**Folding camera quadcopter for industrial inspection**

**Who and why**
- Utilities, rescue services and surveyors need one aircraft that a single person can carry, unfold and fly in the rain.
- Crews lose work time at battery changes and to soft or shaking pictures.

**Volume and cost**
- 20,000 a year.
- Structure, covers and gimbal housings: at most €260 a set, tooling included.

**Flight**
- 2.7 kg total payload at 9 kg maximum take-off mass.
- 7.13 kg ready to fly with batteries and camera.
- 0.9 hours without payload, at about 600 W.
- Each arm, ready for flight, holds 90 N upward at its motor.

**Size**
- Open, without propellers: 750 long, 900 wide, 480 mm high.
- Packed, not counting blades: 420 × 480 × 480 mm.
- Arms, legs, batteries and camera handled without tools.

**Camera**
- Our standard module: 99 × 72 × 55 mm, 330 g, 12 V, 9 W.
- The camera mount carries 0.93 kg.
- Pans 280° each way; looks 100° down and 25° up; turns at 90°/s.
- Picture stays level while the aircraft leans 30°.

**Use**
- Batteries changed without switching off.
- IP45, −20 to 50 °C.
- Position and heading by satellite to survey accuracy; obstacle sensing on all six sides.
- USB-C for service.

**How we make things**
- We are a components maker with our own plastics, metal casting, machining, sheet-metal, rubber, painting and electronics lines. Suppliers cover composites, extrusions, forgings, springs, bearings, motors, optics, cells and foam.
- Parts should suit repeatable line work, with little hand fitting.

---

**1. What 9 kg asks of four rotors**

At 9 kg each rotor carries 9 × 9.81 / 4 = 22 N in hover. I take a 21 × 10 inch propeller on a direct-drive motor. I expect 19 N at 3,000 rpm for 0.53 N m, and 42 N at 4,500 rpm for 1.2 N m. Hover at 9 kg then takes 0.53 × 22/19 = 0.61 N m against a rated 0.7, and full lift is 1.9 times the weight. The peak rating is 1.4 N m.

A 15 inch propeller would shorten the arms. Its disc is half as large, so hover would need about 1.4 times the power, and the flight time rules it out.

Front and rear motors stand 587 mm apart, which leaves 55 mm between discs 532 mm across. The rotors hang under the arm tips. Above the tips they would hit the front aerials' hoods, which rise 84 mm above the tube's axis. The rear tips carry the two satellite aerials, about 660 mm apart, which gives a heading.

**2. An arm that folds but has no play**

90 N at 270 mm from the hinge is 24.3 N m. A plain hinge with a latch is cheaper, but 0.1 mm of play across a 28 mm joint moves the motor by 270/28 × 0.1 = 1 mm. So a hand-turned sleeve screws over the closed joint on an M27 × 1.5 thread and wedges on a cone on each side of the hinge. It carries the bending; the hinge pin guides the fold and holds the halves together.

The 5 mm pin sits 8.5 mm off centre, so the harness can pass the joint. The hinge axis is rolled by 20°. Front arms fold back and down, rear arms forward and up, through 116°, so they pass each other.

The tube is carbon, 22 × 20 mm. Where it leaves the hinge it sees 90 × 228 = 20.5 N m over a section modulus of 331 mm³, or 62 MPa. An aluminium tube of this size would weigh 46 g instead of 27 g.

**3. One casting between arms, legs and gimbal**

The frame is a ribbed A380 plate with four arm seats under its corners. Two deep spars run into the seats and carry lift from arm to arm. Two ribs carry landings from leg to leg. Zigzag ribs along the right side resist the twist of a yaw.

Carbon plates with bonded inserts would be lighter, but they mean hand fitting 20,000 times a year. Magnesium would take a third off each casting. The cost aim decides for aluminium, and the aircraft pays for it in mass.

**4. Two packs that change under power**

Each pack is 12S, 52.8 V when full and 274 Wh, and slides in from the tail beside a narrow spine. A single large pack would be simpler, but it cannot be changed with the aircraft on. Each pack feeds the drive board through its own two-way switch and 30 A slow fuse. At 600 W and a mean 46 V the pair gives 13 A.

Rails in the shell and roof guide the packs. Stop blocks take the push, so the plugs don't. One quarter-turn lever blocks both.

**5. Dry inside, with air through the middle**

The drive board stands on an extruded, finned heat sink in the spine. A 30 mm fan draws air from the nose to the tail through water-repellent mesh. A sealed box would need no mesh, but most of its heat would have to pass through plastic.

Foam strips close the belly and roof seams. The up and down sensors and the power button seal on O-rings in collared bores with an 18° lead-in, so the rings enter uncut. Stereo bars look out on four sides, and two more units look up and down.

**6. A camera that hangs still**

- **Drive:** three equal direct-drive motors give 0.1 N m rated and 0.15 N m peak. Geared motors would be smaller, but their backlash shows in the picture. A 0.5 kg camera may sit 0.1 / (0.5 × 9.81) = 20 mm off its axis before it uses the rated torque.
- **Range:** pan ±323°, tilt 123° down and 33° up, roll −90° to +60°. A loose stop ring gives pan more than a full turn. Wires run through hollow shafts.
- **Isolation:** four silicone balls carry the gimbal at an estimated 14 Hz. Rotor imbalance comes at 50 Hz, so about 1 / ((50/14)² − 1) = 9% passes. A wire lanyard catches the gimbal if the balls tear.
- **Release:** a bayonet ring turns 50° by hand. Two unequal guide posts refuse a reversed gimbal.

**7. Legs set by the camera**

The camera's farthest corner swings about 70 mm from a centre 95 mm above the ground, which leaves 25 mm. Carbon struts lean 22° to skids 390 mm apart. Each leg plugs into a taper and is held by a hand-turned collar.

**8. How the pieces are made**

- **Covers and pack cases:** injection-moulded PC-ABS, mostly 1.6 mm thick, with mostly 0.5° to 1° of draft; the packs take a V0 grade.
- **Pods, sleeves, blades, leg collars, ferrules and tees, gimbal bracket:** moulded PA6-GF30. Threads in sleeves and collars are cut afterwards.
- **Frame, hinge halves, leg sockets, motor and gimbal housings:** die-cast A380, painted. Machining is kept to seats, threads and holes. Gimbal links are split into half shells so that a plain die can form their hollow insides.
- **Shafts:** turned stainless 303; the idle tilt trunnion is turned from 7075.
- **Feet, dampers, caps:** pressed rubber.
- **Bought:** carbon tubes, motor kits, bearings, cells, camera and sensor modules, fan, aerials, screws, seals.

**9. Cables**

Each arm carries three phase wires, a lamp pair and an aerial cable; rear arms carry a second one. There is 25 mm of slack for the fold. Rubber bushes grip the harness at both ends of the arm. The gimbal camera's video runs in screened pairs.

**10. Assembly**

1. Fit heat sink, drive and flight boards, radios and leg sockets to the frame.
2. Build the arms with their motors, bond and screw them into the frame, and plug in the harnesses.
3. Close the pods, then the belly.
4. Build the gimbal from the camera outward, pot its windings, plugs and board before they are closed in, and hang it under the nose.
5. Fit upper shell, nose panel, roof tray, sensors and top cover.
6. Add legs, propellers, packs and latch.

**11. Service**

- A propeller comes off whole: a key reaches the hub screws through its strap.
- Driving out the hinge pin frees an arm, once its harness is unplugged and drawn out.
- The top cover lifts off after six screws and four plugs.

**12. Check against the brief**

The model below doesn't have the savings in mass named in this table yet. Mass, cost, the frame's twist and the water protection of gimbal and lift motors hold up its release; the bonding jigs don't.

| Target | Verdict |
| --- | --- |
| 7.13 kg ready to fly | Missed. The budget is 3.6 kg empty, 2.7 kg packs and 0.83 kg gimbal; the pieces add up to about 8.0 kg. About 0.9 kg must come out, none of it from the gimbal: magnesium for the smaller castings would give part of it, and the rest has to be found piece by piece. The frame stays aluminium: in magnesium, at 45 against 71 GPa, its twist could fall to 17 × √(45/71) = 14 Hz, where the gimbal sways on its balls. Does the buyer put this mass above the €260? |
| 2.7 kg payload at 9 kg | Missed: 9 − 8.0 = 1.0 kg is left, which with the 0.83 kg camera gimbal makes about 1.8 kg. At the target mass it is 9 − 7.13 + 0.83 = 2.7 kg |
| 0.9 h at 600 W | Missed. 548 Wh / 600 W = 0.91 h, but even without the camera gimbal, at about 7.2 kg, the shafts alone need about 600 W; I expect 0.75 h. At the target mass, 6.3 kg without gimbal, it becomes about 0.75 × (7.2/6.3)^1.5 = 0.9 h, with nothing in hand, so it must be timed in flight |
| 90 N at each motor | Met in the tube: 62 MPa by the sum above, against about 500 MPa for carbon in epoxy with fibres along and across; frame and joint to be tested |
| Open size | Met: about 655 × 780 × 418 mm |
| Packed size | About 365 × 416 × 428 mm by estimate; to be tested |
| No tools for arms, legs, packs, camera | Met |
| Camera module | Met: its 99 × 72 × 55 mm fit a housing about 102 × 83 × 71 mm inside |
| 0.93 kg on the mount | To be tested |
| Pan, tilt, level at 30° lean | Met relative to the aircraft: ±323°, 123° down, 33° up, roll at least 60° each way. With the nose 30° down, only 3° of upward look is left; with it 30° up, 93° of downward look. Does the buyer need the full 25° and 100° at that lean? Then the tilt stops must move to 55° up and 130° down |
| 90°/s | To be tested |
| Battery change under power | To be tested; the two-way switches let either pack feed the aircraft |
| IP45 | Body to be tested. Missed at the gimbal, where narrow gaps serve as seals and I expect IP44; its board, plugs and windings are potted, so that a jet which gets in should do no harm, and it must still be jet-tested; if water harms it, its three axes need lip seals. The lift motors' bare vents would let a 1 mm wire in, so gauze with 0.5 mm openings covers them inside the bell, whose rim also leaves 0.5 mm; the motors must still be tested for heat, under a jet and for water that the gauze holds back |
| −20 to 50 °C | To be tested; packs have heaters |
| Satellite accuracy, six-sided sensing | Equipment fitted; to be tested |
| USB-C | Met: a service socket under a cap in the top cover |
| €260 a set | Not costed: castings, mouldings, tubes and tooling must be priced before release. Aluminium, moulded covers and bought tubes serve it |
| 20,000 a year | Moulding and die casting suit the volume. Little hand fitting is missed in part: arm tubes, gimbal motors and half shells are bonded. Jigs and metered glue make this line work, and their cost counts toward the €260 |

Two more points stay open. The frame is soft in twist, by estimate near 17 Hz, so the flight controller must be tuned around that. The gimbal's 14 Hz lies close: its balls would pass on about 1 / ((17/14)² − 1) = 2.1 times this shake, so softer balls or a stiffer frame must separate the two. The lift motors are open behind their gauze, with vents that drain them instead of seals; varnish for their windings isn't in the motor's order text yet and must be added.

design.py (build123d, millimetres) builds the pieces and their assembly, and ends with product, the parts list, where each made piece names the folder of its shop programs. Its other words: bodies: what moves as one, the first standing still; joins: how the copies of a body hold; joints: a tree, each at 0 in the pose drawn; stops: copies that meet at the end of a range; followers: pushed along until they touch; order: each copy with the way it comes from, and how far; show: about six seconds of the product at work; pushed: stays until it is moved on; yearly: how many are made in a year; spec: the ratings, loads, sizes and flows of such a product; drives: what moves each axis; tools: tool points with their payload; balances: it walks, flies, swims or balances; harnesses: wires and cables with their ends, holds and runs, cut to length. Part 1 of 5:

FILE: design.py
"""Folding industrial quadcopter with two packs and a three-axis camera gimbal. x forward, y left, z up."""
import math
from functools import cache

from build123d import *


DRAFT, CAST_DRAFT = 1.0, 1.5
WALL, CAST_WALL = 1.6, 1.3
INSIDE_R, RIB_ROOT_R = WALL / 2, WALL / 4  # where the walls of a moulded shell meet, and at the foot of a rib
GATE_ROOM = 0.8  # over a gate's vestige, where another piece moves past it
UP, DOWN, FORE, AFT, LEFT, RIGHT = (0, 0, 1), (0, 0, -1), (1, 0, 0), (-1, 0, 0), (0, 1, 0), (0, -1, 0)
SIDES = (1, -1)
CUT = Mode.SUBTRACT
PITCHES = {2: 0.4, 2.5: 0.45, 3: 0.5, 4: 0.7}

# Arms, in the order front left, front right, rear left, rear right
TIP_Z = 276
FRONT_TIP, FRONT_HEADING, FRONT_RISE, FRONT_SHANK = (284, 355), 60, 3, 46
REAR_TIP, REAR_HEADING, REAR_RISE, REAR_SHANK = (-302, 318), 126, 2, 26
TUBE_D, TUBE_WALL, BOND = 22, 1, 0.1
TUBE_END = 2  # short of the motor's axis
NOTCH_W, NOTCH_L = 2.1, 3  # a slot across each end of an arm tube or strut clocks it on a key

# Fold: z runs out along the tube from the pin, x toward the side it folds to
FOLD_REACH, FOLD_RANGE = 270, 116
FOLD_ROLL = 20  # front arms fold back and down, rear arms forward and up
PIN_OFFSET, PIN_D, PIN_L, BUSH_D, BUSH_L = 8.5, 5, 18, 6.5, 4
FOLD_D, LUG_HALF, EAR_HALF, CABLE_BORE = 28, 4.5, 4.7, 16
LUG_R, LUG_RAMP = FOLD_D / 2 - PIN_OFFSET, 45
SPIGOT_D, SPIGOT_L, ROOT_SEAT = 22, 34, 14
LOCK_THREAD, LOCK_PITCH, LOCK_TRAVEL, RELIEF_W, RELIEF_OVER = 27, 1.5, 33, 3, 0.4  # M27 x 1.5 on the knuckle
CONE_D, LOCK_FROM, LOCK_TO = 30, -19, -11  # the thread drives the sleeve onto this cone of the root
KNUCKLE_FLOOR, KNUCKLE_SHOULDER, KNUCKLE_L, SLEEVE_END, KNUCKLE_NECK = 9, 24, 42, 34, 25
KNUCKLE_CONE = [(27.2, KNUCKLE_SHOULDER), (FOLD_D, 16)]  # the sleeve wedges on this cone too, so the locked arm has no play
THREAD_FROM, KEY_Z = KNUCKLE_SHOULDER + RELIEF_W, KNUCKLE_FLOOR + NOTCH_L / 2
KNUCKLE_OUT = [(KNUCKLE_NECK - 0.6, KNUCKLE_L), (KNUCKLE_NECK, KNUCKLE_L - 0.3), (KNUCKLE_NECK, SLEEVE_END), (LOCK_THREAD, SLEEVE_END - 1),
               (LOCK_THREAD, THREAD_FROM), *KNUCKLE_CONE, (FOLD_D, -LUG_R)]
KNUCKLE_IN = [(TUBE_D + 1, KNUCKLE_L), (TUBE_D + BOND, KNUCKLE_L - 0.5), (TUBE_D + BOND, KNUCKLE_FLOOR), (CABLE_BORE, KNUCKLE_FLOOR)]
SLEEVE_RIBS, SLEEVE_IN = 12, [(CONE_D, LOCK_FROM), (FOLD_D + 0.1, LOCK_TO - 0.4), (FOLD_D + 0.1, KNUCKLE_CONE[1][1] - 1), KNUCKLE_CONE[0],
                              (KNUCKLE_CONE[0][0], THREAD_FROM)]

# Pod: origin where the tube's and the motor's axes cross, x outward
POD_FACE, POD_FLOOR, POD_TOP, POD_HEEL, CLAMP_GAP = -25.5, -22, 25, -31, 0.3
CLAMP_SCREWS, CLAMP_TOP = [(x, 15 * s) for x in (-26, -12) for s in SIDES], 9
LAMP_Z, LAMP_W, LAMP_H, LAMP_X = 2, 14, 34, 32.6
LAMP_BOARD, LAMP_BOARD_X = (12, 40, 1.0), 26.5
AERIAL, FRONT_AERIAL_X, REAR_AERIAL_AT = (8, 1, 38), 24, (8, 8.5)
AERIAL_TOP = 84
DOME_X, DOME_D, DOME_FOOT, DOME_TOP = 17, 50, 33, 76
DISH_LIP_D, DISH_LIP_H = DOME_D - 4.8, 2  # the middle of the lip that centres the dome
RTK_D, RTK_H = 30, 32

# Lift motor: z = 0 on its mounting face, the bell hangs below
MOTOR_D, BASE_T, BASE_END, BELL_RIM, BELL_FLOOR, BELL_END = 68, 4.5, -20, -5, -21, -25
MOTOR_SCREWS = [(11 * a, 22 * s) for a in SIDES for s in SIDES]
LEAD_X, LEAD_HOLE = 17.5, 7.5
STATOR_D, STATOR_BORE, STATOR_TOP, STATOR_H, SLOTS, POLES, MAGNET_D = 60, 22, -8, 9, 24, 28, 65.6
BACK_IRON, MAGNET_GAP, TOOTH_W = 1.5, 1.6, 2.4
BEARING, BEARING_Z = (8, 16, 5), (-8.5, BASE_END)  # 688
SHAFT_TOP, BEARING_SEAT, JOURNAL = -3.9, BEARING[1] - 0.01, BEARING[0] - 0.01  # M7 and g6: only the outer rings are pressed
SHAFT_WASHER = (4.1, 10, 1.5)  # covers the 688's abutment of 9.6
BASE_OUT = [(STATOR_BORE - 1, BASE_END), (STATOR_BORE - 0.04, BASE_END + 0.5), (STATOR_BORE - 0.04, STATOR_TOP), (26, STATOR_TOP),
            (26, -BASE_T), (MOTOR_D, -BASE_T)]
# a land between the outer rings holds the rotor both ways; the shaft's screw clamps the inner rings on a sleeve
BASE_IN = [(BEARING[1] + 0.6, BASE_END), (BEARING_SEAT, BASE_END + 0.3), (BEARING_SEAT, BASE_END + BEARING[2]), (14, BASE_END + BEARING[2])]
BASE_BACK_IN = [(BEARING[1] + 0.6, 0), (BEARING_SEAT, -0.3), (BEARING_SEAT, BEARING_Z[0]), (14, BEARING_Z[0])]
BELL_GROOVES, BELL_GROOVE_W, BELL_GROOVE_D = (-15.5, -17.5, -19.5), 1, 67.4
BELL_BOSS_D, BELL_BOSS_END = 12, -28  # lengthens the shaft's seat and centres the hub
BELL_OUT = [(BELL_BOSS_D - 0.6, BELL_BOSS_END), (BELL_BOSS_D, BELL_BOSS_END + 0.3), (BELL_BOSS_D, BELL_END),
            (61, BELL_END), (62, BELL_END + 0.5), (62, BELL_FLOOR), (MOTOR_D - 1, BELL_FLOOR), (MOTOR_D, BELL_FLOOR + 0.5), (MOTOR_D, BELL_RIM)]
BELL_IN = [(MAGNET_D + 0.7, BELL_RIM), (MAGNET_D + 0.06, BELL_RIM - 0.3), (MAGNET_D + 0.06, -17.5), (61, -17.5), (57, BELL_FLOOR)]
VENT_R, VENT_D, VENTS = 20, 14, 6
SHAFT_OUT = [(7.4, SHAFT_TOP), (JOURNAL, SHAFT_TOP - 0.3), (JOURNAL, BASE_END), (10, BASE_END), (10, BELL_FLOOR),
             (BEARING[0] + 0.04, BELL_FLOOR), (BEARING[0] + 0.04, BELL_BOSS_END + 0.5), (7.5, BELL_BOSS_END + 0.1)]

# Propeller 21 x 10 inch
PIVOT_R, HUB_T, ROOT_T, SHIM_T, STRAP_T = 23, 3, 7, 0.5, 1.6
HUB_SCREWS = [(0, 11 * s) for s in SIDES]
HUB_FACE = BELL_END - HUB_T
BLADE_Z = HUB_FACE - SHIM_T - ROOT_T / 2
STRAP_Z = HUB_FACE - 2 * SHIM_T - ROOT_T
BLADE_LAND, BLADE_CAMBER, BLADE_EYE, BLADE_BUSH, SHIM_D = 0.95, 0.07, 17, 8, 14
# from the pivot, leading and trailing edge across, their heights, thickness
BLADE_ROWS = [(2, 7.8, -7.8, 0, 0, 6.1), (12, 11, -12.5, 0.8, -3.2, 5.2), (24, 15, -21, 2.5, -12, 4.3), (40, 19, -30, 3, -14, 3.8),
              (62, 19, -29.5, 3.2, -12.5, 3.4), (100, 16.5, -24, 2.8, -8.7, 2.9), (150, 13, -17, 2.2, -4.8, 2.3),
              (195, 9.5, -12, 1.7, -2.3, 1.8), (226, 5, -10.5, 2.2, -0.3, 1.5), (243, -4, -11.5, 6, 4.8, 1.2)]
ROTOR_HANDS = (-1, 1, 1, -1)  # 1: anticlockwise from above
ROTOR_ANGLES, BLADE_LAGS = (70, 109, 8, 66), (0, -10, 0, 6)

# Legs: z runs up the strut from the skid's axis
SKID_Y, SKID_L, SKID_D, FOOT_D, FOOT_L, FOOT_END, LEG_LEAN = 195, 324, 16, 25, 25, 3, 22
STRUT_FROM, SOCKET_MOUTH, SOCKET_FLOOR, SOCKET_TOP = 10, 240, 266, 270
LEG_THREAD, LEG_THREAD_L, COLLAR_FROM, FERRULE_FLANGE = 32, 8, 234, 3  # M32 x 1.5
FERRULE_TOP, STRUT_TO = SOCKET_FLOOR - GATE_ROOM, SOCKET_FLOOR - 4.3
LEG_SCREWS, LEG_FOOT_Z, LEG_HALF = [(8 * s, y) for y in (44, 55) for s in SIDES], 258, 14

# Body
BELLY_Z, CHINE_Z, DECK_Z, ROOF_Z, EYE_Z, EAVE_Z, TOP_Z = 244, 258, 282, 378, 398, 404, 415
TAIL_X, SPINE_X, BULKHEAD_X, NOSE_X, SPINE_HALF, TOWER_DRAFT = -124, -121, 38, 132, 27, 0.7
DECK_TOP = DECK_Z + WALL
PLATE_Z, RIB_Z, RIB_Y, SEAT_R = 279.8, 266, 60, 14.5
RIB_T, LEG_RIB_X, SPAR_Z, SPAR_X, SPAR_HALF = 3.6, LEG_SCREWS[0][0], 259, ((-118.7, -115), (121, 125)), (47, 49)
GIRDER_Y, GIRDER_T, GIRDER_R, GIRDER_DRAFT = (-RIB_Y, -35), 4.4, 1.2, 2.5  # zigzag ribs between the right side rib and an inner one
GIRDER_X = (-99, -79, -61, -43, -26, -LEG_RIB_X), (99, 83, 66, 49, 28, LEG_RIB_X)  # where they turn, from each arm seat inward
BELLY_SCREWS = [(x, 33 * s) for x in (-72, 22) for s in SIDES]
BRACKET_SCREWS = [(66, 22 * s) for s in SIDES]
STAY_SCREWS = [(39 * s, 271) for s in SIDES]
HORN_SCREWS, HORN_GAP, HORN_SEAL_X = [(x, 10.8) for x in (-9.5, -SPIGOT_L / 2)], 0.3, -6.6  # from an arm seat's face and axis
HORN_R, HORN_LIP_X, MOUTH_LEAN = SEAT_R + HORN_GAP + WALL, -4.8, 3  # the mould's halves shut on each other in a horn's leaning mouth
KEEL_X, KEEL_Y, KEEL_PANEL_X = (-31, 58), 20, 42
DECK_SCREWS = [(x, 46 * s) for x in (-82, 16.6) for s in SIDES]
CHEEK_SCREWS = [(88, 289)]
TRAY_SCREWS = [(-90, 10), (-52, 10), (76, 50), (76, -50)]
COVER_SCREWS = [(x, y * s) for x, y in ((-95, 40), (20, 48), (100, 44)) for s in SIDES]
NOSE_SCREWS = [(34 * s, z) for z in (300, 362) for s in SIDES]
SIDE_EYES_X, SIDE_BASE, END_BASE, EYE_D, RANGER_BASE, RANGER_D = -2, 118, 64, 8, 13, 7
ROOF_HALF, ROOF_AFT, ROOF_FORE = 70.2, -119, 131.2
LOOK_X, LOOK_EARS = -52, [(12, 14 * s) for s in SIDES]
LOOK_EYE, LOOK_LAMP, LOOK_RANGER, LOOK_BEACON = 12, 15, 8, 7
LOOK_WINDOWS = [(0, 26, LOOK_EYE), (0, -26, LOOK_EYE), (-31, 9, LOOK_LAMP), (-26, -12, LOOK_RANGER), (-36, -12, LOOK_RANGER), (-47, 0, LOOK_BEACON)]
WINDOW_PLAY, WINDOW_COLLAR, WINDOW_LEAD, WINDOW_EDGE = 0.4, 1.2, 18, 0.2  # O-ring lead-in to ISO 3601-2: length, degrees and edge radius
UP_LOOK_X, PORT_X, PORT_PITCH = -30, 60, 24
PILOT_Z = 352
GASKET_T, GASKET_GAP, HULL_GAP, CURB_H, MESH_T, EXHAUST_Z = 1.5, 1, 1.15, 3.5, 0.3, (300, 357.5)
LATCH_Z, LATCH_X, LATCH_T, LATCH_STOP_R = 328, -122.1, 4, 10.5
LATCH_TURN, LATCH_LUG = 90, 40  # degrees; two lugs of the shell run in slots of the latch
PACK_AFT, PACK_SEAM, PACK_STEP, PACK_FORE = -122, -112, 18, 36
PACK_Y, PACK_Z, PACK_W, PACK_H, PACK_DRAFT, PACK_PLUG_Z = 55.3, 331, 55, 90, 0.5, 310
PACK_FLOOR = PACK_Z - PACK_H / 2
GROOVE_HALF, GROOVE_FLARE, RAIL_PLAY = 1.3, 2.5, 0.2
PACK_PLUG, PACK_WINDOW, PLUG_SEAL_T, PACK_VENT = (10, 24), (11.5, 25.5), 3, (0, 28)
GAUGE_WINDOWS = [(0, 30, 9), *[(5 * k - 7.5, 20, 2.5) for k in range(4)]]  # charge button and its four lights

# Electronics
SINK_X, SINK_FACE, SINK_BULBS, SINK_SCREWS = (-104, 36), -7, (320, 344, 368), [(x, 6) for x in (-85, -30, 25)]
DRIVE_BOARD, DRIVE_AT, DRIVE_GAP = (160, 76, 1.6), (-20, 335), 3
DRIVE_SCREWS = [*[(x, z) for x in (-96, 32) for z in SINK_BULBS[::2]], (-32, SINK_BULBS[1])]  # the fifth holds the board's middle on the thermal pad
CHANNEL_X, MOTOR_SOCKET_X, LAMP_SOCKET_X, LAMP_SOCKET_Z = (13, -17, -47, -77), (3.5, 0, 0, 0), 12.4, 8  # the first motor's plug clears a rib of the frame
INLET_Z, DRIVE_LINK_Z, FAN_SOCKET_Z = (363.5, 346.5), 328, 343
FAN, FAN_T, FAN_PITCH, FAN_AT = 30, 10, 24, (8.5, 356)
FLIGHT_BOARD, FLIGHT_AT, SOFT_MOUNT = (58, 76, 1.6), (93, 0, 290), 4
MOUNT_D, MOUNT_WAIST, MOUNT_BORE, MOUNT_H, MOUNT_FLANGE, MOUNT_SQUEEZE, PAD_SQUEEZE = 7.5, 5.3, 3.4, 8.6, 0.5, 0.5, 0.5
FLIGHT_SCREWS = [(22.5 * a, 31.5 * s) for a in SIDES for s in SIDES]
FLIGHT_SOCKETS = [(-4, -31), (0, 30), (6, -13), (-8, 17), (6, 17), (-10, -12)]  # drive, vision; below: gimbal, radio, receiver, down sensor
GAUGE_SOCKETS = [(-24.5, 20 * s) for s in SIDES]
VISION_LINK_AT, VISION_SOCKETS = (41.7, -7.5), {"LEFT": ((-26, 24.7), "+y"), "RIGHT": ((-26, -24.7), "-y"), "FRONT": ((33, 9), None), "REAR": ((-41.7, 0), "-x"),
                                                "UP": ((30, 24.7), "+y"), "SERVICE": ((27, -24.7), "-y"), "PILOT": ((41.7, 15.2), "+x")}
VISION_BOARD, VISION_AT = (90, 56, 1.6), (10, 0, 385)
VISION_SCREWS = [(41 * a, 24 * s) for a in SIDES for s in SIDES]
MODULE, MODULE_EAR, MODULE_Z, RADIO_AT, RECEIVER_AT = (34, 22, 8), 21, 277.8, (46, 44), (-40, 44)
CONTACT_X, CONTACT_L, CONTACT_H, GAUGE_SOCKET_X = 41, 16, 45, 5
CLIP_SCREWS, CLIP_Z, CLIP_REACH, CLIP_DROP, TUBE_BUSH_X = [(72, 6), (72, -6), (-72, 11)], 264, 8, 3, -19
CONTACT_SCREWS = [(CONTACT_X + x, (PACK_Y - 3) * s) for s in SIDES for x in (4, 12)]

# Gimbal mount: heights from the floor, x from the pan axis
PAN_X, TILT_X, CAMERA_Z = 130, 144, 95
DAMPERS, DAMPER_Z, DAMPER_H, EYE_T, DAMPER_NECK = [(56 * a, 54 * s) for a in SIDES for s in SIDES], 202, 19, 2.5, 11
DAMPER_D, DAMPER_WALL, DAMPER_BUTTON, DAMPER_EYE = 15.4, 1.1, 14.4, 17
LANYARD_D, EYELET_T = 1, 0.5
BRACKET_Z, BRACKET_T, STAY_Y = 236.5, 3.5, 33
PLATE_FOOT, PLATE_T, SOCKET_Z, RING_Z, PLUG_Z, PLUG_TOP = 229.2, 3, 222, 215, 206.5, 220.5
NECK_D, RIB_D, RIB_Z0, RING_D, RING_TURN = 40, 45, 217.4, 53, 50
PLUG_RIBS = [(0, 36), (120, 24), (240, 24)]  # middle and width in degrees; the long one keys it
GUIDE_POSTS, SOCKET_SCREWS = [(0, 13.5 * s) for s in SIDES], [(10 * a, 10 * s) for a in SIDES for s in SIDES]
POST_DS, CUSHION_SQUEEZE, RAMP_DROP, LEAD_IN = (5, 3.5), 0.45, 0.9, 1  # the unequal posts refuse a reversed gimbal
RING_LUG, RING_LUG_W, RING_LUG_TOP, PLUG_BLOCK = 90, 12, 226.4, (18, 7)  # the lug ends the lock ring's turn
DETENT_ANGLE, DETENT_Z, RING_CAP_D, RING_CAP_Z, RING_TOP = -115, 226.6, 47.4, 224.05, 229
RING_CAP_TOP = PLATE_FOOT - GATE_ROOM

# Gimbal motor: z = 0 behind its base, the rotor toward +z
G_BASE_D, G_BASE_T, G_BASE_END, G_ROTOR_D, G_RIM, G_FLOOR, G_FACE = 38, 2, 12.5, 37.6, 3.5, 13.5, 15
G_NECK_D, G_COLLAR_D, G_COLLAR, G_END, G_BORE = 17, 20, 17, 19.5, 5.5
G_STATOR_D, G_STATOR_BORE, G_STATOR_Z, G_STATOR_H, G_SLOTS, G_POLES, G_MAGNET_D = 31, 15, 4.5, 7, 12, 14, 35.6
G_BACK_IRON, G_MAGNET_GAP = 1.3, 2
G_BEARING, G_BEARING_Z = (8, 12, 3.5), (1.5, 9)
# MR128-ZZ: its outer ring is bonded, its inner ring slides on and is clamped by the nut; the abutments clear its shields
G_BEARING_SEAT, G_JOURNAL, G_SHOULDER, G_LAND_D, G_LEAD_HOLE = G_BEARING[1] + 0.02, G_BEARING[0] - 0.01, 9, 11.3, 4
G_LEAD_R, G_KEY_R, G_BASE_KEY_R, G_SCREWS = 12, 13, 16.5, [(0, 6.3 * s) for s in SIDES]
G_BASE_OUT = [(G_STATOR_BORE - 0.7, G_BASE_END), (G_STATOR_BORE - 0.04, G_BASE_END - 0.3), (G_STATOR_BORE - 0.04, G_STATOR_Z),
              (17, G_STATOR_Z), (17, G_BASE_T), (G_BASE_D, G_BASE_T), (G_BASE_D, 0)]
G_BASE_IN = [(G_BEARING[1] + 0.6, G_BASE_END), (G_BEARING_SEAT, G_BASE_END - 0.3), (G_BEARING_SEAT, G_BEARING_Z[1]), (G_LAND_D, G_BEARING_Z[1])]
G_LAND = G_BEARING_Z[0] + G_BEARING[2]  # the land between the outer rings carries what hangs on the motor
G_BASE_BACK_IN = [(G_BEARING[1] + 0.6, 0), (G_BEARING_SEAT, 0.3), (G_BEARING_SEAT, G_LAND), (G_LAND_D, G_LAND)]
G_HUB_OUT = [(G_COLLAR_D - 0.6, G_END), (G_COLLAR_D, G_END - 0.3), (G_COLLAR_D, G_COLLAR), (G_NECK_D, G_COLLAR), (G_NECK_D, G_FACE)]
G_ROTOR_OUT = [(G_ROTOR_D - 0.6, G_FACE), (G_ROTOR_D, G_FACE - 0.3), (G_ROTOR_D, G_RIM)]
G_ROTOR_IN = [(G_MAGNET_D + 0.6, G_RIM), (G_MAGNET_D + 0.06, G_RIM + 0.3), (G_MAGNET_D + 0.06, 12), (33, 12), (33, G_FLOOR)]
G_SHAFT_OUT = [(7.3, -0.5), (G_JOURNAL, -0.15), (G_JOURNAL, G_BASE_END), (G_SHOULDER, G_BASE_END), (G_SHOULDER, G_FLOOR),
               (G_BEARING[0] + 0.04, G_FLOOR), (G_BEARING[0] + 0.04, G_END - 0.6), (7.5, G_END - 0.2)]
G_MOUTHS = [[(G_BORE + 0.8, z), (G_BORE, z + 0.7 * s)] for (_, z), s in zip((G_SHAFT_OUT[0], G_SHAFT_OUT[-1]), SIDES)]  # flared for the wires

# Gimbal links: origin on the camera's centre, where roll and tilt cross
CUP_D, CUP_Z, CUP_TOP, PAN_BASE_Z = 50, 91, 111, 98.5
DRUM_D, ARM_BACK, ARM_HALF, ROLL_BASE_X, ROLL_MOUTH = 42, -102, 14, -93.5, G_FACE - 0.4
ARM_SIDE = [(ARM_BACK - 0.3, 0, 1), (-83, 0, 1), (-83, 50, 4), (-20, 100, 1), (-30, 110.5, 1), (ARM_BACK - 0.3, 57, 8)]
ARM_SCREWS = [(-86.5, 26), (-98.8, 48), (-39.5, 89.2)]
GIMBAL_BOARD, GIMBAL_BOARD_AT, GIMBAL_BOARD_SLOPE = (40, 24, 1.0), (-68, 72), 38
SCREW_GRIP, TAP_DEPTH, PILOT_D, PILOT_H = 7, 6.5, 4.2, 0.8
LIP_D, LIP_TOP = 45.6, 18.5  # the pan cup's lip stands inside the plug's skirt against rain
# Pan stop: the arm's lug takes a loose ring along by its finger, until this meets the plug's lug; widths in degrees
PAN_LUG, ARM_LUG_W, FINGER_W, PLUG_LUG_W, STOP_RING_D, LUG_PASS_D = 90, 20, 18, 18, 28.6, 35.4
FINGER_D = LIP_D - 2 * (CAST_WALL + GATE_ROOM)
STOP_RING_TURN = 180 - (FINGER_W + PLUG_LUG_W) / 2
PAN_TURN, ROLL_RANGE, TILT_RANGE = STOP_RING_TURN + 180 - (FINGER_W + ARM_LUG_W) / 2, (-90, 60), (-123, 33)
ROLL_LUG_X, ROLL_LUG_Y, ROLL_LUG_H, TILT_PIN_R, TILT_PIN_D, PEDESTAL_TOP = -81, (19.2, 21.4), 4, 16.2, 5, 11.9
YOKE_BACK, YOKE_HALF, YOKE_IN, YOKE_OUT, YOKE_WALL, TILT_BASE_Y = -78, 12, 44, 67, 1.4, 58.5
YOKE_BUSHES = [((-70.5, 36, 0), LEFT), ((-40, 59.8, 0), FORE)]
YOKE_SCREWS = [(x, y * s) for x, y in ((-70, 21), (-30, 54)) for s in SIDES]
CAMERA_L, CAMERA_W, CAMERA_H, HOOD_D, HOOD_END, ZOOM_AT = 94, 86, 74, 50, 58, (12, 0)
CAMERA_WINDOWS = [(-27, 19, 17), (-27, 0, 10), (-27, -19, 17)]  # thermal, wide angle, range finder
CAMERA_SCREWS = [(37.6 * a, 31.6 * s) for a in SIDES for s in SIDES]
BLOCK_SCREWS = [(y, 16 * s) for y in (-22, 14) for s in SIDES]


# ---------------------------------------------------------------- sketches and features

def lean(length, draft=DRAFT):
    return abs(length) * math.tan(math.radians(draft))


def polar(radius, angle):
    return radius * math.cos(math.radians(angle)), radius * math.sin(math.radians(angle))


def span(x0, x1, y0, y1, radius=0):
    return [(x0, y0, radius), (x1, y0, radius), (x1, y1, radius), (x0, y1, radius)]


def centred(width, height, radius=0, at=(0, 0)):
    return span(at[0] - width / 2, at[0] + width / 2, at[1] - height / 2, at[1] + height / 2, radius)


def both_sides(half):
    return [*half, *[(x, -y, r) for x, y, r in reversed(half)]]


def level(points, z):
    return [(p[0], p[1], z) for p in points]


def outline(corners, inset=0.0):
    """Sketch of a polygon of (x, y, corner radius), moved inward by inset."""
    if sum(a[0] * b[1] - a[1] * b[0] for a, b in zip(corners, corners[1:] + corners[:1])) < 0:
        corners = corners[::-1]
    points, bends = [Vector(c[0], c[1]) for c in corners], []
    for k, p in enumerate(points):
        a, b = (p - points[k - 1]).normalized(), (points[(k + 1) % len(points)] - p).normalized()
        turn = math.atan2(a.cross(b).Z, a.dot(b))
        p += Vector(-a.Y - b.Y, a.X + b.X) * (inset / (1 + a.dot(b)))
        r = corners[k][2] and max(corners[k][2] - inset * math.copysign(1, turn), 0.2)
        reach = r * math.tan(abs(turn) / 2)
        bends.append((p - a * reach, p + (b - a).normalized() * (r / math.cos(turn / 2) - r), p + b * reach, r))
    edges = []
    for before, (start, middle, end, r) in zip(bends[-1:] + bends, bends):
        edges += [Edge.make_line(before[2], start), *([Edge.make_three_point_arc(start, middle, end)] if r else [])]
    return Face(Wire(edges))


def tiers(rows, plane=Plane.XY, mode=Mode.ADD):
    """Ruled loft through rows of (height, corners, inset)."""
    loft([plane.offset(z) * outline(corners, inset) for z, corners, inset in rows], ruled=True, mode=mode)


def pads(outlines, z0, z1, draft=DRAFT, plane=Plane.XY, mode=Mode.ADD, inset=0.0):
    """Extrusions that narrow by their draft from z0 to z1."""
    ends = ((z0, inset), (z1, inset + lean(z1 - z0, draft)))
    add([Solid.make_loft([(plane.offset(z) * outline(corners, i)).outer_wire() for z, i in ends], True) for corners in outlines], mode=mode)


def pad(corners, z0, z1, draft=DRAFT, plane=Plane.XY, mode=Mode.ADD, inset=0.0):
    pads([corners], z0, z1, draft, plane, mode, inset)


def pegs(points, d, length, way=UP, draft=DRAFT, mode=Mode.ADD):
    """Round bosses, d across at their points, that narrow by their draft along way."""
    planes = [Plane(tuple(p), z_dir=way) for p in points]
    add([Solid.make_cone(d / 2, d / 2 - lean(length, draft), length, p) if draft else Solid.make_cylinder(d / 2, length, p) for p in planes], mode=mode)


def holes(points, d, depth, way=DOWN, draft=0):
    pegs(points, d, depth, way, draft, CUT)


def edges_at(part, *heights):
    """Its edges that lie level at these heights."""
    return part.edges().filter_by(lambda edge: any(all(abs((edge @ t).Z - z) < 0.001 for t in (0, 0.5, 1)) for z in heights))


def feet_at(part, z):
    """The edges round what stands on its level face at this height."""
    face = part.faces().filter_by(Plane.XY).filter_by_position(Axis.Z, z - 0.001, z + 0.001).sort_by(SortBy.AREA)[-1]
    return face.inner_wires().edges()


def tap_hole(at, way, d, depth):
    """A thread to depth, and its core hole with the drill's point beyond."""
    core, end = (d - PITCHES[d]) / 2, depth + 1.6 * PITCHES[d]
    section = Face(Wire.make_polygon([(0, 0, 0), (d / 2, 0, 0), (d / 2, 0, depth), (core, 0, depth), (core, 0, end), (0, 0, end + 0.6 * core)]))
    return facing(at, way) * Solid.revolve(section, 360, Axis.Z)


def taps(points, d, depth, way=DOWN):
    add([tap_hole(p, way, d, depth) for p in points], mode=CUT)


def turned(profile, plane=Plane.XY, mode=Mode.ADD, start=0, arc=360):
    """Revolves a profile of (diameter, height) about the plane's normal."""
    section = Face(Wire.make_polygon([plane.from_local_coords((*polar(d / 2, start), z)) for d, z in profile]))
    revolve(section, Axis(plane.origin, plane.z_dir), arc, mode=mode)


def ring(bore, outside, length):
    with BuildPart() as part:
        with BuildSketch():
            Circle(outside / 2)
            Circle(bore / 2, mode=CUT)
        extrude(amount=length)
    return part.part


def bare_board(size, screws=(), hole=2.7):
    with BuildPart() as board:
        with BuildSketch():
            Rectangle(*size[:2])
            if screws:
                with Locations(*screws):
                    Circle(hole / 2, mode=CUT)
        extrude(amount=size[2])
    return board.part


def facing(origin, way, x_dir=None):
    return Location(Plane(tuple(origin), x_dir=x_dir, z_dir=way))


def spot(place, x=0, y=0, z=0):
    return (place * Pos(x, y, z)).position


def heading(place, way):
    return spot(place, *way) - place.position


# ---------------------------------------------------------------- places

ARM_HEADINGS = [s * a for a in (FRONT_HEADING, REAR_HEADING) for s in SIDES]
TIPS = [Pos(x, s * y, TIP_Z) * Rot(0, 0, s * a) * Rot(0, -rise, 0)
        for (x, y), a, rise in ((FRONT_TIP, FRONT_HEADING, FRONT_RISE), (REAR_TIP, REAR_HEADING, REAR_RISE)) for s in SIDES]
FOLD_ROLLS = (-FOLD_ROLL, 180 + FOLD_ROLL, 180 - FOLD_ROLL, FOLD_ROLL)
KEY_ANGLES = [(90 - roll) % 180 for roll in FOLD_ROLLS]  # a knuckle has two holes for its key pin, one for the left arms and one for the right
SHANKS = (FRONT_SHANK, FRONT_SHANK, REAR_SHANK, REAR_SHANK)
FOLDS = [tip * Pos(-FOLD_REACH, 0, 0) * Rot(roll, 0, 0) * Location(Plane.YZ) for tip, roll in zip(TIPS, FOLD_ROLLS)]
SEATS = [tip * Pos(-FOLD_REACH - shank, 0, 0) for tip, shank in zip(TIPS, SHANKS)]
SEAT_FACES = [Plane(seat * Location(Plane.YZ)) for seat in SEATS]
HORN_SIDES = [seat * Rot(-92 * s, 0, 0) * Pos(x, -s * z, SEAT_R) for seat, s in zip(SEATS, SIDES) for x, z in HORN_SCREWS]
MOTORS = [tip * Pos(0, 0, POD_FACE) for tip in TIPS]
ROTORS = [motor * Rot(0, 0, angle - a) for motor, angle, a in zip(MOTORS, ROTOR_ANGLES, ARM_HEADINGS)]
PIVOTS = [rotor * Rot(0, 0, half) * Pos(PIVOT_R, 0, 0) for rotor in ROTORS for half in (0, 180)]
LAGS = [s * lag for lag in BLADE_LAGS for s in SIDES]
BLADES = [pivot * Pos(0, 0, BLADE_Z) * Rot(0, 0, lag) for pivot, lag in zip(PIVOTS, LAGS)]
LEGS = [Rot(0, 0, turn) * Pos(0, SKID_Y, FOOT_D / 2) * Rot(LEG_LEAN, 0, 0) for turn in (0, 180)]
PACKS = [Pos(0, s * PACK_Y, PACK_Z) * Location(Plane.YZ) for s in SIDES]
LAMP = Pos(LAMP_X, 0, POD_FLOOR) * Rot(0, -DRAFT, 0) * Pos(0, 0, LAMP_Z - POD_FLOOR) * Location(Plane.YZ)
NOSE = Pos(NOSE_X, 0, DECK_Z) * Rot(0, -TOWER_DRAFT, 0) * Pos(0, 0, PILOT_Z - DECK_Z) * Location(Plane.YZ)
TAIL = Pos(SPINE_X + WALL, 0, DECK_Z) * Rot(0, TOWER_DRAFT, 0) * Location(Plane.YZ)
BULKHEAD = Pos(BULKHEAD_X, 0, DECK_Z) * Rot(0, TOWER_DRAFT, 0) * Location(Plane.YZ)
LATCH = facing((LATCH_X, 0, LATCH_Z), AFT, RIGHT)
DOWN_LOOK = Pos(LOOK_X, 0, BELLY_Z + WALL)
UP_LOOK = Pos(UP_LOOK_X, 0, TOP_Z - WALL) * Rot(180, 0, 0)
PORTS = Pos(PORT_X, 0, TOP_Z - WALL) * Rot(180, 0, 0)
RADIO, RECEIVER = Pos(*RADIO_AT, MODULE_Z), Pos(*RECEIVER_AT, MODULE_Z)
AERIALS = [tip * Pos(FRONT_AERIAL_X, 0, POD_TOP) * Rot(0, 0, -90) for tip in TIPS[:2]] + [tip * Pos(*REAR_AERIAL_AT, POD_FLOOR) for tip in TIPS[2:]]
DRIVE = facing((DRIVE_AT[0], SINK_FACE - DRIVE_GAP, DRIVE_AT[1]), RIGHT, FORE)
CLIPS = [Pos(x, y, CLIP_Z) * Rot(0, 0, 180 * (y < 0)) for x, y in CLIP_SCREWS]
FAN_PLACE = Pos(SINK_X[0] - FAN_T, *FAN_AT) * Location(Plane.YZ)
MOUNT = Pos(PAN_X, 0, 0)
GIMBAL = Pos(TILT_X, 0, CAMERA_Z)
PAN_PLANE = Plane((PAN_X - TILT_X, 0, PAN_BASE_Z), x_dir=AFT, z_dir=UP)
ROLL_PLANE = Plane((ROLL_BASE_X, 0, 0), x_dir=UP, z_dir=FORE)
TILT_PLANE = Plane((0, TILT_BASE_Y, 0), x_dir=AFT, z_dir=RIGHT)
IDLE_PLANE = Plane((0, -TILT_BASE_Y, 0), x_dir=AFT, z_dir=LEFT)
G_BASES = [GIMBAL * Location(p) for p in (PAN_PLANE, ROLL_PLANE, TILT_PLANE)]
G_ROTORS = [base * Rot(0, 0, turn) for base, turn in zip(G_BASES, (0, 90, 90))]
IDLER = GIMBAL * Location(IDLE_PLANE)
G_BEARINGS = [base * Pos(0, 0, z) for base in G_BASES for z in G_BEARING_Z] + [IDLER * Pos(0, 0, G_BEARING_Z[1])]
G_BOARD = GIMBAL * Pos(GIMBAL_BOARD_AT[0], 0, GIMBAL_BOARD_AT[1]) * Rot(0, -GIMBAL_BOARD_SLOPE, 0) * Pos(0, 0, -GIMBAL_BOARD[2] / 2)
DETENT = MOUNT * Rot(0, 0, DETENT_ANGLE) * facing((NECK_D / 2 + 0.1, 0, DETENT_Z), AFT)


# ---------------------------------------------------------------- folding arms

def root_profile(shank):
    end = -shank - SPIGOT_L
    return [(FOLD_D, LUG_R), (FOLD_D, LOCK_TO), (CONE_D, LOCK_FROM), (27.6, LOCK_FROM - 1.2),
            (27.6, -shank), (SPIGOT_D, -shank), (SPIGOT_D, end + 0.8), (SPIGOT_D - 1, end)]


def fold_relief(side):
    """What a hinge half loses so that it can fold: side 1 is the root with two ears, -1 the knuckle with its lug."""
    plane = Plane((PIN_OFFSET, 0, 0), x_dir=FORE, z_dir=(0, -side, 0))
    room, stop = LUG_R + 0.2, 90 - FOLD_RANGE
    out, back = Vector(polar(20, stop)), Vector(polar(LUG_R, stop - 90))
    layers = [(-EAR_HALF, EAR_HALF)] if side > 0 else [(-19, -LUG_HALF), (LUG_HALF, 19)]
    with BuildPart() as relief:
        pads([span(-40, 40, *layer) for layer in layers], -30 * side, 30 * side, -0.6, inset=lean(30, 0.6))
        with BuildSketch(plane):
            Circle(room)
            Polygon(back, back + out, out - back, -back, align=None)
        extrude(amount=20, both=True, mode=Mode.INTERSECT)
        with BuildSketch(plane):
            with Locations((0, 10)):
                Rectangle(60, 20)
            Circle(LUG_R - 0.05, mode=CUT)
        extrude(amount=20, both=True)
    return relief.part


def root_screw_ways():
    return [(*polar(1, 90 - roll), 0) for roll in FOLD_ROLLS]


def arm_root(shank):
    with BuildPart() as root:
        turned([*root_profile(shank), (CABLE_BORE, -shank - SPIGOT_L), (CABLE_BORE, LUG_R)], start=180)
        add(fold_relief(1), mode=CUT)
        holes([(PIN_OFFSET, -20, 0)], PIN_D, 40, LEFT)
        for way in root_screw_ways():  # one hole for each corner of the frame
            holes([(0, 0, -shank - SPIGOT_L / 2)], 3, SPIGOT_D, way)
    return root.part


def make_front_root():
    return arm_root(FRONT_SHANK)


def make_rear_root():
    return arm_root(REAR_SHANK)


def make_knuckle():
    with BuildPart() as knuckle:
        turned([*KNUCKLE_OUT, (CABLE_BORE, -LUG_R), *KNUCKLE_IN[::-1]], start=180)
        turned([(KNUCKLE_NECK, KNUCKLE_SHOULDER), (FOLD_D, KNUCKLE_SHOULDER), (FOLD_D, THREAD_FROM), (KNUCKLE_NECK, THREAD_FROM)], mode=CUT, start=180)
        add(knuckle_lug())
        add(fold_relief(-1), mode=CUT)
        holes([(PIN_OFFSET, -20, 0)], BUSH_D, 40, LEFT)
        for angle in KEY_ANGLES[:2]:
            holes([(0, 0, KEY_Z)], 2, FOLD_D, (*polar(1, angle), 0))
    return knuckle.part


def knuckle_key(angle):
    return facing((*polar(FOLD_D / 2 - 0.2, angle), KEY_Z), (*polar(-1, angle), 0))


def knuckle_lug():
    """Round about the pin, then ramped into the bore: the harness lies over it when the arm is folded"""
    with BuildPart() as lug:
        corners = span(0, 10, -LUG_HALF, LUG_HALF)
        tiers([(-LUG_R, corners, 0), (0, corners, 0), (KNUCKLE_FLOOR - 0.5, corners, 0.4)])
        with BuildSketch(Plane.XZ), Locations((PIN_OFFSET, 0)):
            SlotCenterPoint(polar(5, LUG_RAMP), polar(10, LUG_RAMP), 2 * LUG_R)
        extrude(amount=FOLD_D, both=True, mode=Mode.INTERSECT)
    return lug.part


def sleeve_skin():
    with BuildPart() as skin:
        turned([(0, LOCK_FROM), (34.6, LOCK_FROM), (33.4, 30), (31, SLEEVE_END), (0, SLEEVE_END)])
        for k in range(SLEEVE_RIBS):
            pegs([(*polar(16, 360 * (k + 0.5) / SLEEVE_RIBS), LOCK_FROM)], 4, 46, draft=0.7)
    return skin.part


def make_lock_sleeve():
    with BuildPart() as sleeve:
        add(sleeve_skin())
        turned([(0, LOCK_FROM), *SLEEVE_IN, (LOCK_THREAD, THREAD_FROM), (LOCK_THREAD, SLEEVE_END), (0, SLEEVE_END)], mode=CUT)
    return sleeve.part


def make_hinge_pin():
    """Its knurled end bites into one ear of the root; driven out from the other end, it frees the arm"""
    with BuildPart() as pin:
        add(dowel(PIN_D, PIN_L))
        turned([(0, PIN_L - 4), (PIN_D, PIN_L - 4), (PIN_D + 0.08, PIN_L - 3.7), (PIN_D + 0.08, PIN_L - 0.5), (0, PIN_L - 0.5)])
    return pin.part


def make_hinge_bush():
    """Slit spring ring: the knuckle's bore flattens its waves by a tenth, so that it brakes on the pin"""
    with BuildPart() as bush:
        with BuildSketch():
            Circle(PIN_D / 2 + 0.3)
            with PolarLocations(BUSH_D / 2 - 0.6, 9):
                Circle(0.7)
            Circle(PIN_D / 2, mode=CUT)
            Rectangle(BUSH_D, 0.3, align=(Align.MAX, Align.CENTER), mode=CUT)
        extrude(amount=BUSH_L)
    return bush.part


def notched_tube(length):
    with BuildPart() as tube:
        add(ring(TUBE_D - 2 * TUBE_WALL, TUBE_D, length))
        for z in (0, length - NOTCH_L):
            pad(centred(TUBE_D + 1, NOTCH_W), z, z + NOTCH_L, 0, mode=CUT)
    return tube.part


def tube_key(floor, way):
    """Rib across the floor of a tube's socket"""
    pad(centred(TUBE_D + 0.6, NOTCH_W - 0.04), floor, floor + way * (NOTCH_L - 0.3), 0.6)


def make_arm_tube():
    return notched_tube(FOLD_REACH - KNUCKLE_FLOOR - TUBE_END)


def make_tube_bush():
    return ring(5.8, TUBE_D - 2 * TUBE_WALL + 0.5, 6)


def make_arm_grommet():
    """Plugs the root's inner end and grips the arm's harness"""
    with BuildPart() as grommet:
        turned([(6.6, -1.5), (19, -1.5), (19, 0), (CABLE_BORE + 0.6, 0), (CABLE_BORE + 0.6, 3), (CABLE_BORE - 1, 4), (6.2, 4)])
    return grommet.part


POD_NECK = both_sides([(-TUBE_END, 14.5, 1), (22, 14.5, 6), (LAMP_X, 10.5, 2)])
POD_SEAM = [(-60, -40, 0), (60, -40, 0), (60, POD_FLOOR, 0), (25, POD_FLOOR, 0), (13, 0, 0), (-60, 0, 0)]
COVER_FOOT = both_sides([(-1.1, 13.6, 2.4), (21.8, 13.6, 6), (LAMP_X - 0.9, 9.9, 3)])


def below_seam(lift=0.0):
    with BuildPart() as below:
        pad([(x, z + lift, r) for x, z, r in POD_SEAM], -60, 60, 0, Plane.XZ)
    return below.part


def pod_hollow():
    with BuildPart() as hollow:
        pad(span(POD_HEEL + 2.6, -TUBE_END - 0.5, -11.4, 11.4, 1), POD_FACE, -8.5)
        holes([(0, 0, 0)], TUBE_D + 4, 40, AFT)
        pegs(level(CLAMP_SCREWS, POD_FACE), 3.6, 11.5)
        pegs([(0, 0, POD_FACE)], 9, 1.2, draft=5)  # room for the screw of the motor's shaft
    return hollow.part


def pod_flange():
    """Its rim is rounded at both sides, and a blend rises from it to the neck."""
    with BuildPart() as flange:
        pegs([(0, 0, POD_FACE)], MOTOR_D, POD_FLOOR - POD_FACE)
        fillet(flange.edges().sort_by(Axis.Z)[-1], 2.5)
        pad(both_sides([(-40, 19.5, 0), (-20, 19.5, 0), (40, 13, 0)]), POD_FLOOR, POD_FACE, -45)
        pad(both_sides([(-10, 16.5, 2), (23, 16.5, 2)]), POD_FLOOR, POD_FLOOR + 3, 45)
        pad(POD_NECK, POD_FLOOR, 0, mode=CUT, inset=1)
        pegs([(0, 0, POD_FACE)], MOTOR_D, -POD_FACE, mode=Mode.INTERSECT)
    return flange.part


def make_pod():
    with BuildPart() as pod:
        pad(POD_NECK, POD_FLOOR, 0)
        pad(POD_NECK, 0, POD_FLOOR, mode=CUT, inset=2.2)
        pad(span(POD_HEEL, -1, -13.6, 13.6, 1), POD_FLOOR, 0)
        pegs(level(CLAMP_SCREWS, POD_FLOOR), 7.4, -POD_FLOOR)  # the clamp's bosses run down to the flange
        add(below_seam(-CLAMP_GAP), mode=Mode.INTERSECT)
        add(pod_flange())
        add(pod_hollow(), mode=CUT)
        holes([(-TUBE_END, 0, 0)], TUBE_D + 0.04, 40, AFT)
        holes([(-TUBE_END, 0, 0)], TUBE_D - 5, 4, FORE)
        pad(span(0.3 - TUBE_END - NOTCH_L, 0.5 - TUBE_END, 0.02 - NOTCH_W / 2, NOTCH_W / 2 - 0.02), -TUBE_D / 2 - 0.2, 1.5 - TUBE_D / 2, 0.6)  # key
        # stands for the lamp board and the rear aerial
        slots = [centred(LAMP_BOARD[2] + BOND, LAMP_BOARD[0] + BOND, 0, (LAMP_BOARD_X + LAMP_BOARD[2] / 2, 0)),
                 centred(AERIAL[0] + BOND, AERIAL[1] + BOND, 0, REAR_AERIAL_AT)]
        pads(slots, POD_FLOOR, POD_FLOOR + 3, inset=-1.5)
        pads(slots, POD_FLOOR, POD_FLOOR + 3, -DRAFT, mode=CUT)
        holes(level(CLAMP_SCREWS, 0), 2.5, 12, draft=0.6)
        holes(level(MOTOR_SCREWS, POD_FLOOR), 3.4, 4, draft=DRAFT)
        holes([(LEAD_X, 0, POD_FLOOR)], LEAD_HOLE + 0.5, 4, draft=DRAFT)
    return pod.part


def pod_cap_skin():
    with BuildPart() as skin:
        pad(POD_NECK, POD_FLOOR, POD_TOP)
        turned([(0, POD_HEEL + 0.2), (26.6, POD_HEEL + 0.6), (26.6, 0), (0, 0)], Plane.YZ, start=-90)
        pegs(level(CLAMP_SCREWS, 0), 6.8, CLAMP_TOP)
        pegs(level(CLAMP_SCREWS, CLAMP_TOP), 6.2, 8, draft=-DRAFT, mode=CUT)
        pad(COVER_FOOT, POD_TOP, POD_TOP + 2, inset=WALL + BOND / 2)
        add(below_seam(), mode=CUT)
    return skin.part


def make_pod_cap():
    with BuildPart() as cap:
        add(pod_cap_skin())
        pad(POD_NECK, POD_FLOOR, POD_TOP - 2, mode=CUT, inset=1.8)
        pad(COVER_FOOT, POD_TOP - 2, POD_TOP, mode=CUT, inset=3.4)
        holes([(-TUBE_END + 0.2, 0, 0)], TUBE_D + 0.04, 40, AFT)
        holes([(-TUBE_END, 0, 0)], TUBE_D - 5, 4, FORE)
        holes(level(CLAMP_SCREWS, 0), 3.4, CLAMP_TOP, UP, 0.5)
        pads([centred(9, 8, 2, (DOME_X - 2, 0)), centred(AERIAL[1] + 2 * BOND, AERIAL[0] + 2 * BOND, 0, (FRONT_AERIAL_X, 0))], POD_TOP, POD_TOP + 2, mode=CUT)
        pad(centred(LAMP_W, LAMP_H, 3), 0.5, -3, 2, Plane(LAMP), CUT)
    return cap.part


def make_lamp_lens():
    with BuildPart() as lens:
        pad(centred(LAMP_W, LAMP_H, 3), 0, -1.2, 2, inset=0.07)
        pad(centred(LAMP_W + 2, LAMP_H + 2, 4), 0, 1.2, 30)
    return lens.part


def aerial_cover_skin(wall=0.0):
    waist = both_sides([(8, 11.8, 3), (23, 11.8, 6), (31.4, 8.7, 3)])
    tip = both_sides([(15, 9.5, 3), (24, 9.5, 6), (30.4, 7.1, 3)])
    with BuildPart() as skin:
        tiers([(0, COVER_FOOT, wall), (2.2, COVER_FOOT, wall + 0.04), (12, waist, wall), (AERIAL_TOP - POD_TOP - 1 - wall, tip, wall),
               (AERIAL_TOP - POD_TOP - wall, tip, wall + 1)])
    return skin.part


def make_aerial_cover():
    with BuildPart() as cover:
        add(aerial_cover_skin())
        add(aerial_cover_skin(WALL), mode=CUT)
    return cover.part


def make_aerial():
    with BuildPart() as aerial:
        pad(centred(*AERIAL[:2]), 0, AERIAL[2], 0)
        pad(centred(AERIAL[0] - 3, AERIAL[1] + 1.2), 14, 20, 0)  # feed point
    return aerial.part


def make_dome_dish():
    high = DOME_FOOT - POD_TOP
    with BuildPart() as dish:
        pad(COVER_FOOT, 0, high - 1.8, -DRAFT)
        pad(COVER_FOOT, 0, high - 1.8, mode=CUT, inset=WALL)
        turned([(0, high - 1.8), (DOME_D - 1.5, high - 1.8), (DOME_D, high), (DISH_LIP_D + 1.5, high), (DISH_LIP_D + 1.2, high + DISH_LIP_H),
                (DISH_LIP_D - 1.2, high + DISH_LIP_H), (DISH_LIP_D - 1.5, high), (0, high)], Plane((DOME_X, 0, 0)))
        fillet(edges_at(dish, high - 1.8).sort_by(SortBy.LENGTH)[:-1], INSIDE_R)  # both sides of the neck
        fillet(edges_at(dish, high).sort_by(SortBy.LENGTH)[0], RIB_ROOT_R)  # inside the lip
        holes([(DOME_X - 2, 0, high - 1.8)], 8, 2, UP, DRAFT)
    return dish.part


def dome_skin(wall=0.0):
    with BuildPart() as skin:
        pegs([(0, 0, 0)], DOME_D - 2 * wall, DOME_TOP - DOME_FOOT - wall, draft=4.3)
        fillet(skin.edges().sort_by(Axis.Z)[-1], 5 - wall)
    return skin.part


def make_rtk_dome():
    with BuildPart() as dome:
        add(dome_skin())
        add(dome_skin(WALL), mode=CUT)
    return dome.part


def make_rtk_aerial():
    with BuildPart() as aerial:
        turned([(0, 0), (RTK_D + 8, 0), (RTK_D + 8, 1.6), (RTK_D, 1.6), (RTK_D, RTK_H), (0, RTK_H)])
    return aerial.part


def make_lamp_board():
    return bare_board(LAMP_BOARD)


# ---------------------------------------------------------------- lift motors and propellers

def make_motor_base():
    with BuildPart() as base:
        turned([*BASE_OUT, (MOTOR_D - 2 * lean(BASE_T, 2), 0), *BASE_BACK_IN, *BASE_IN[::-1]])
        holes(level(MOTOR_SCREWS, 0), 3, BASE_T)
        holes([(LEAD_X, 0, 0)], LEAD_HOLE, BASE_T)
    return base.part

def wound_stator(outside, bore, height, slots, yoke, coil_w, overhang):
    """Laminated core with a coil on each tooth, from z = 0 up."""
    shoe = outside / 2 - 1.2
    with BuildPart() as stator:
        with BuildSketch():
            Circle(outside / 2)
            Circle(shoe, mode=CUT)
            with PolarLocations(outside / 2, slots, 180 / slots):
                Rectangle(4, 1.4, mode=CUT)
            with PolarLocations((yoke + shoe) / 2, slots):
                Rectangle(shoe - yoke + 1, TOOTH_W)
            Circle(yoke)
            Circle(bore / 2, mode=CUT)
        extrude(amount=height)
        with BuildSketch(Plane.XY.offset(-overhang)):
            with PolarLocations((yoke + shoe) / 2, slots):
                Rectangle(shoe - yoke - 0.8, coil_w)
        extrude(amount=height + 2 * overhang)
    return stator.part


def magnet_ring(outside, bore, height, poles, iron, gap):
    """Arc magnets bonded in a steel ring, from z = 0 up."""
    seat = outside - 2 * iron
    with BuildPart() as magnets:
        with BuildSketch():
            Circle(seat / 2)
            with PolarLocations(bore / 2, poles):
                Rectangle(5, gap, mode=CUT)
            Circle(bore / 2, mode=CUT)
        extrude(amount=height)
        turned([(seat, 0), (outside - 0.6, 0), (outside, 0.3), (outside, height - 0.3), (outside - 0.6, height), (seat, height)])
    return magnets.part


def liner(bore, hole, length):
    """Keeps a stator's leads off the edges of their hole; its flange is shut in under the winding"""
    with BuildPart() as bush:
        turned([(bore, -0.5), (hole + 1.4, -0.5), (hole + 1.4, 0), (hole + 0.2, 0), (hole + 0.2, length), (bore, length)])
    return bush.part


def make_motor_liner():
    return liner(LEAD_HOLE - 1, LEAD_HOLE, BASE_T)


def make_lift_stator():
    return wound_stator(STATOR_D, STATOR_BORE, STATOR_H, SLOTS, 17.5, 4.2, 2)


def make_lift_magnets():
    return magnet_ring(MAGNET_D, STATOR_D + 0.6, STATOR_H + 1, POLES, BACK_IRON, MAGNET_GAP)


def make_motor_bell():
    with BuildPart() as bell:
        turned([*BELL_OUT, *BELL_IN, (BEARING[0] + 0.6, BELL_FLOOR), (BEARING[0], BELL_FLOOR - 0.3), (BEARING[0], BELL_BOSS_END)])
        for z in BELL_GROOVES:
            turned([(BELL_GROOVE_D, z), (MOTOR_D, z), (MOTOR_D, z + BELL_GROOVE_W), (BELL_GROOVE_D, z + BELL_GROOVE_W)], mode=CUT)
        holes(bell_vents(), VENT_D, 5, draft=3)
        holes(level(HUB_SCREWS, BELL_FLOOR), 3, 5)
    return bell.part


def bell_vents():
    return [(*polar(VENT_R, 360 * k / VENTS), BELL_FLOOR) for k in range(VENTS)]


def make_vent_gauze():
    """Lies on the bell's floor, over the vents and round the shaft"""
    return ring(12, 56, MESH_T)


def make_motor_shaft():
    with BuildPart() as shaft:
        turned([(0, SHAFT_TOP), *SHAFT_OUT, (0, SHAFT_OUT[-1][1])])
        turned([(0, SHAFT_TOP), (4, SHAFT_TOP), (4, SHAFT_TOP - 7), (3.3, SHAFT_TOP - 7), (3.3, SHAFT_TOP - 9), (0, SHAFT_TOP - 10)], mode=CUT)
    return shaft.part


def make_bearing_spacer():
    return ring(BEARING[0] + 0.1, 10.4, BEARING_Z[0] - BEARING_Z[1] - BEARING[2])


def bearing_ring(bore, outside, width, edge=0.25):
    with BuildPart() as part:
        add(ring(bore, outside, width))
        chamfer(part.edges().filter_by(GeomType.CIRCLE), edge)
    return part.part


def make_bearing_inner():
    return bearing_ring(BEARING[0], 10.6, BEARING[2])


def make_bearing_outer():
    return bearing_ring(10.7, BEARING[1], BEARING[2])


HUB_PLAN = [(PIVOT_R + 7, -5, 5), (PIVOT_R + 7, 5, 5), (0, 17, 8), (-PIVOT_R - 7, 5, 5), (-PIVOT_R - 7, -5, 5), (0, -17, 8)]


def hub_casting():
    with BuildPart() as hub:
        pad(HUB_PLAN, HUB_T, 0, 2)
        pegs([(s * PIVOT_R, 0, HUB_T) for s in SIDES], 7.2, 3, draft=3)  # bosses for the pivot screws; they lie in two vents of the bell
        pegs([(0, 0, 0)], 4.4, 7, DOWN, 2)
        pegs([(0, 0, 0)], BELL_BOSS_D + 3.6, 1.7, DOWN, 3)
        holes([(0, 0, HUB_T)], BELL_BOSS_D + 0.3, HUB_T + 0.2, draft=2)
        holes(level(HUB_SCREWS, 0), 3.5, HUB_T, UP, 2)
    return hub.part


def make_propeller_hub():
    with BuildPart() as hub:
        add(hub_casting())
        holes([(s * PIVOT_R, 0, 0) for s in SIDES], 3, 7, UP)
    return hub.part
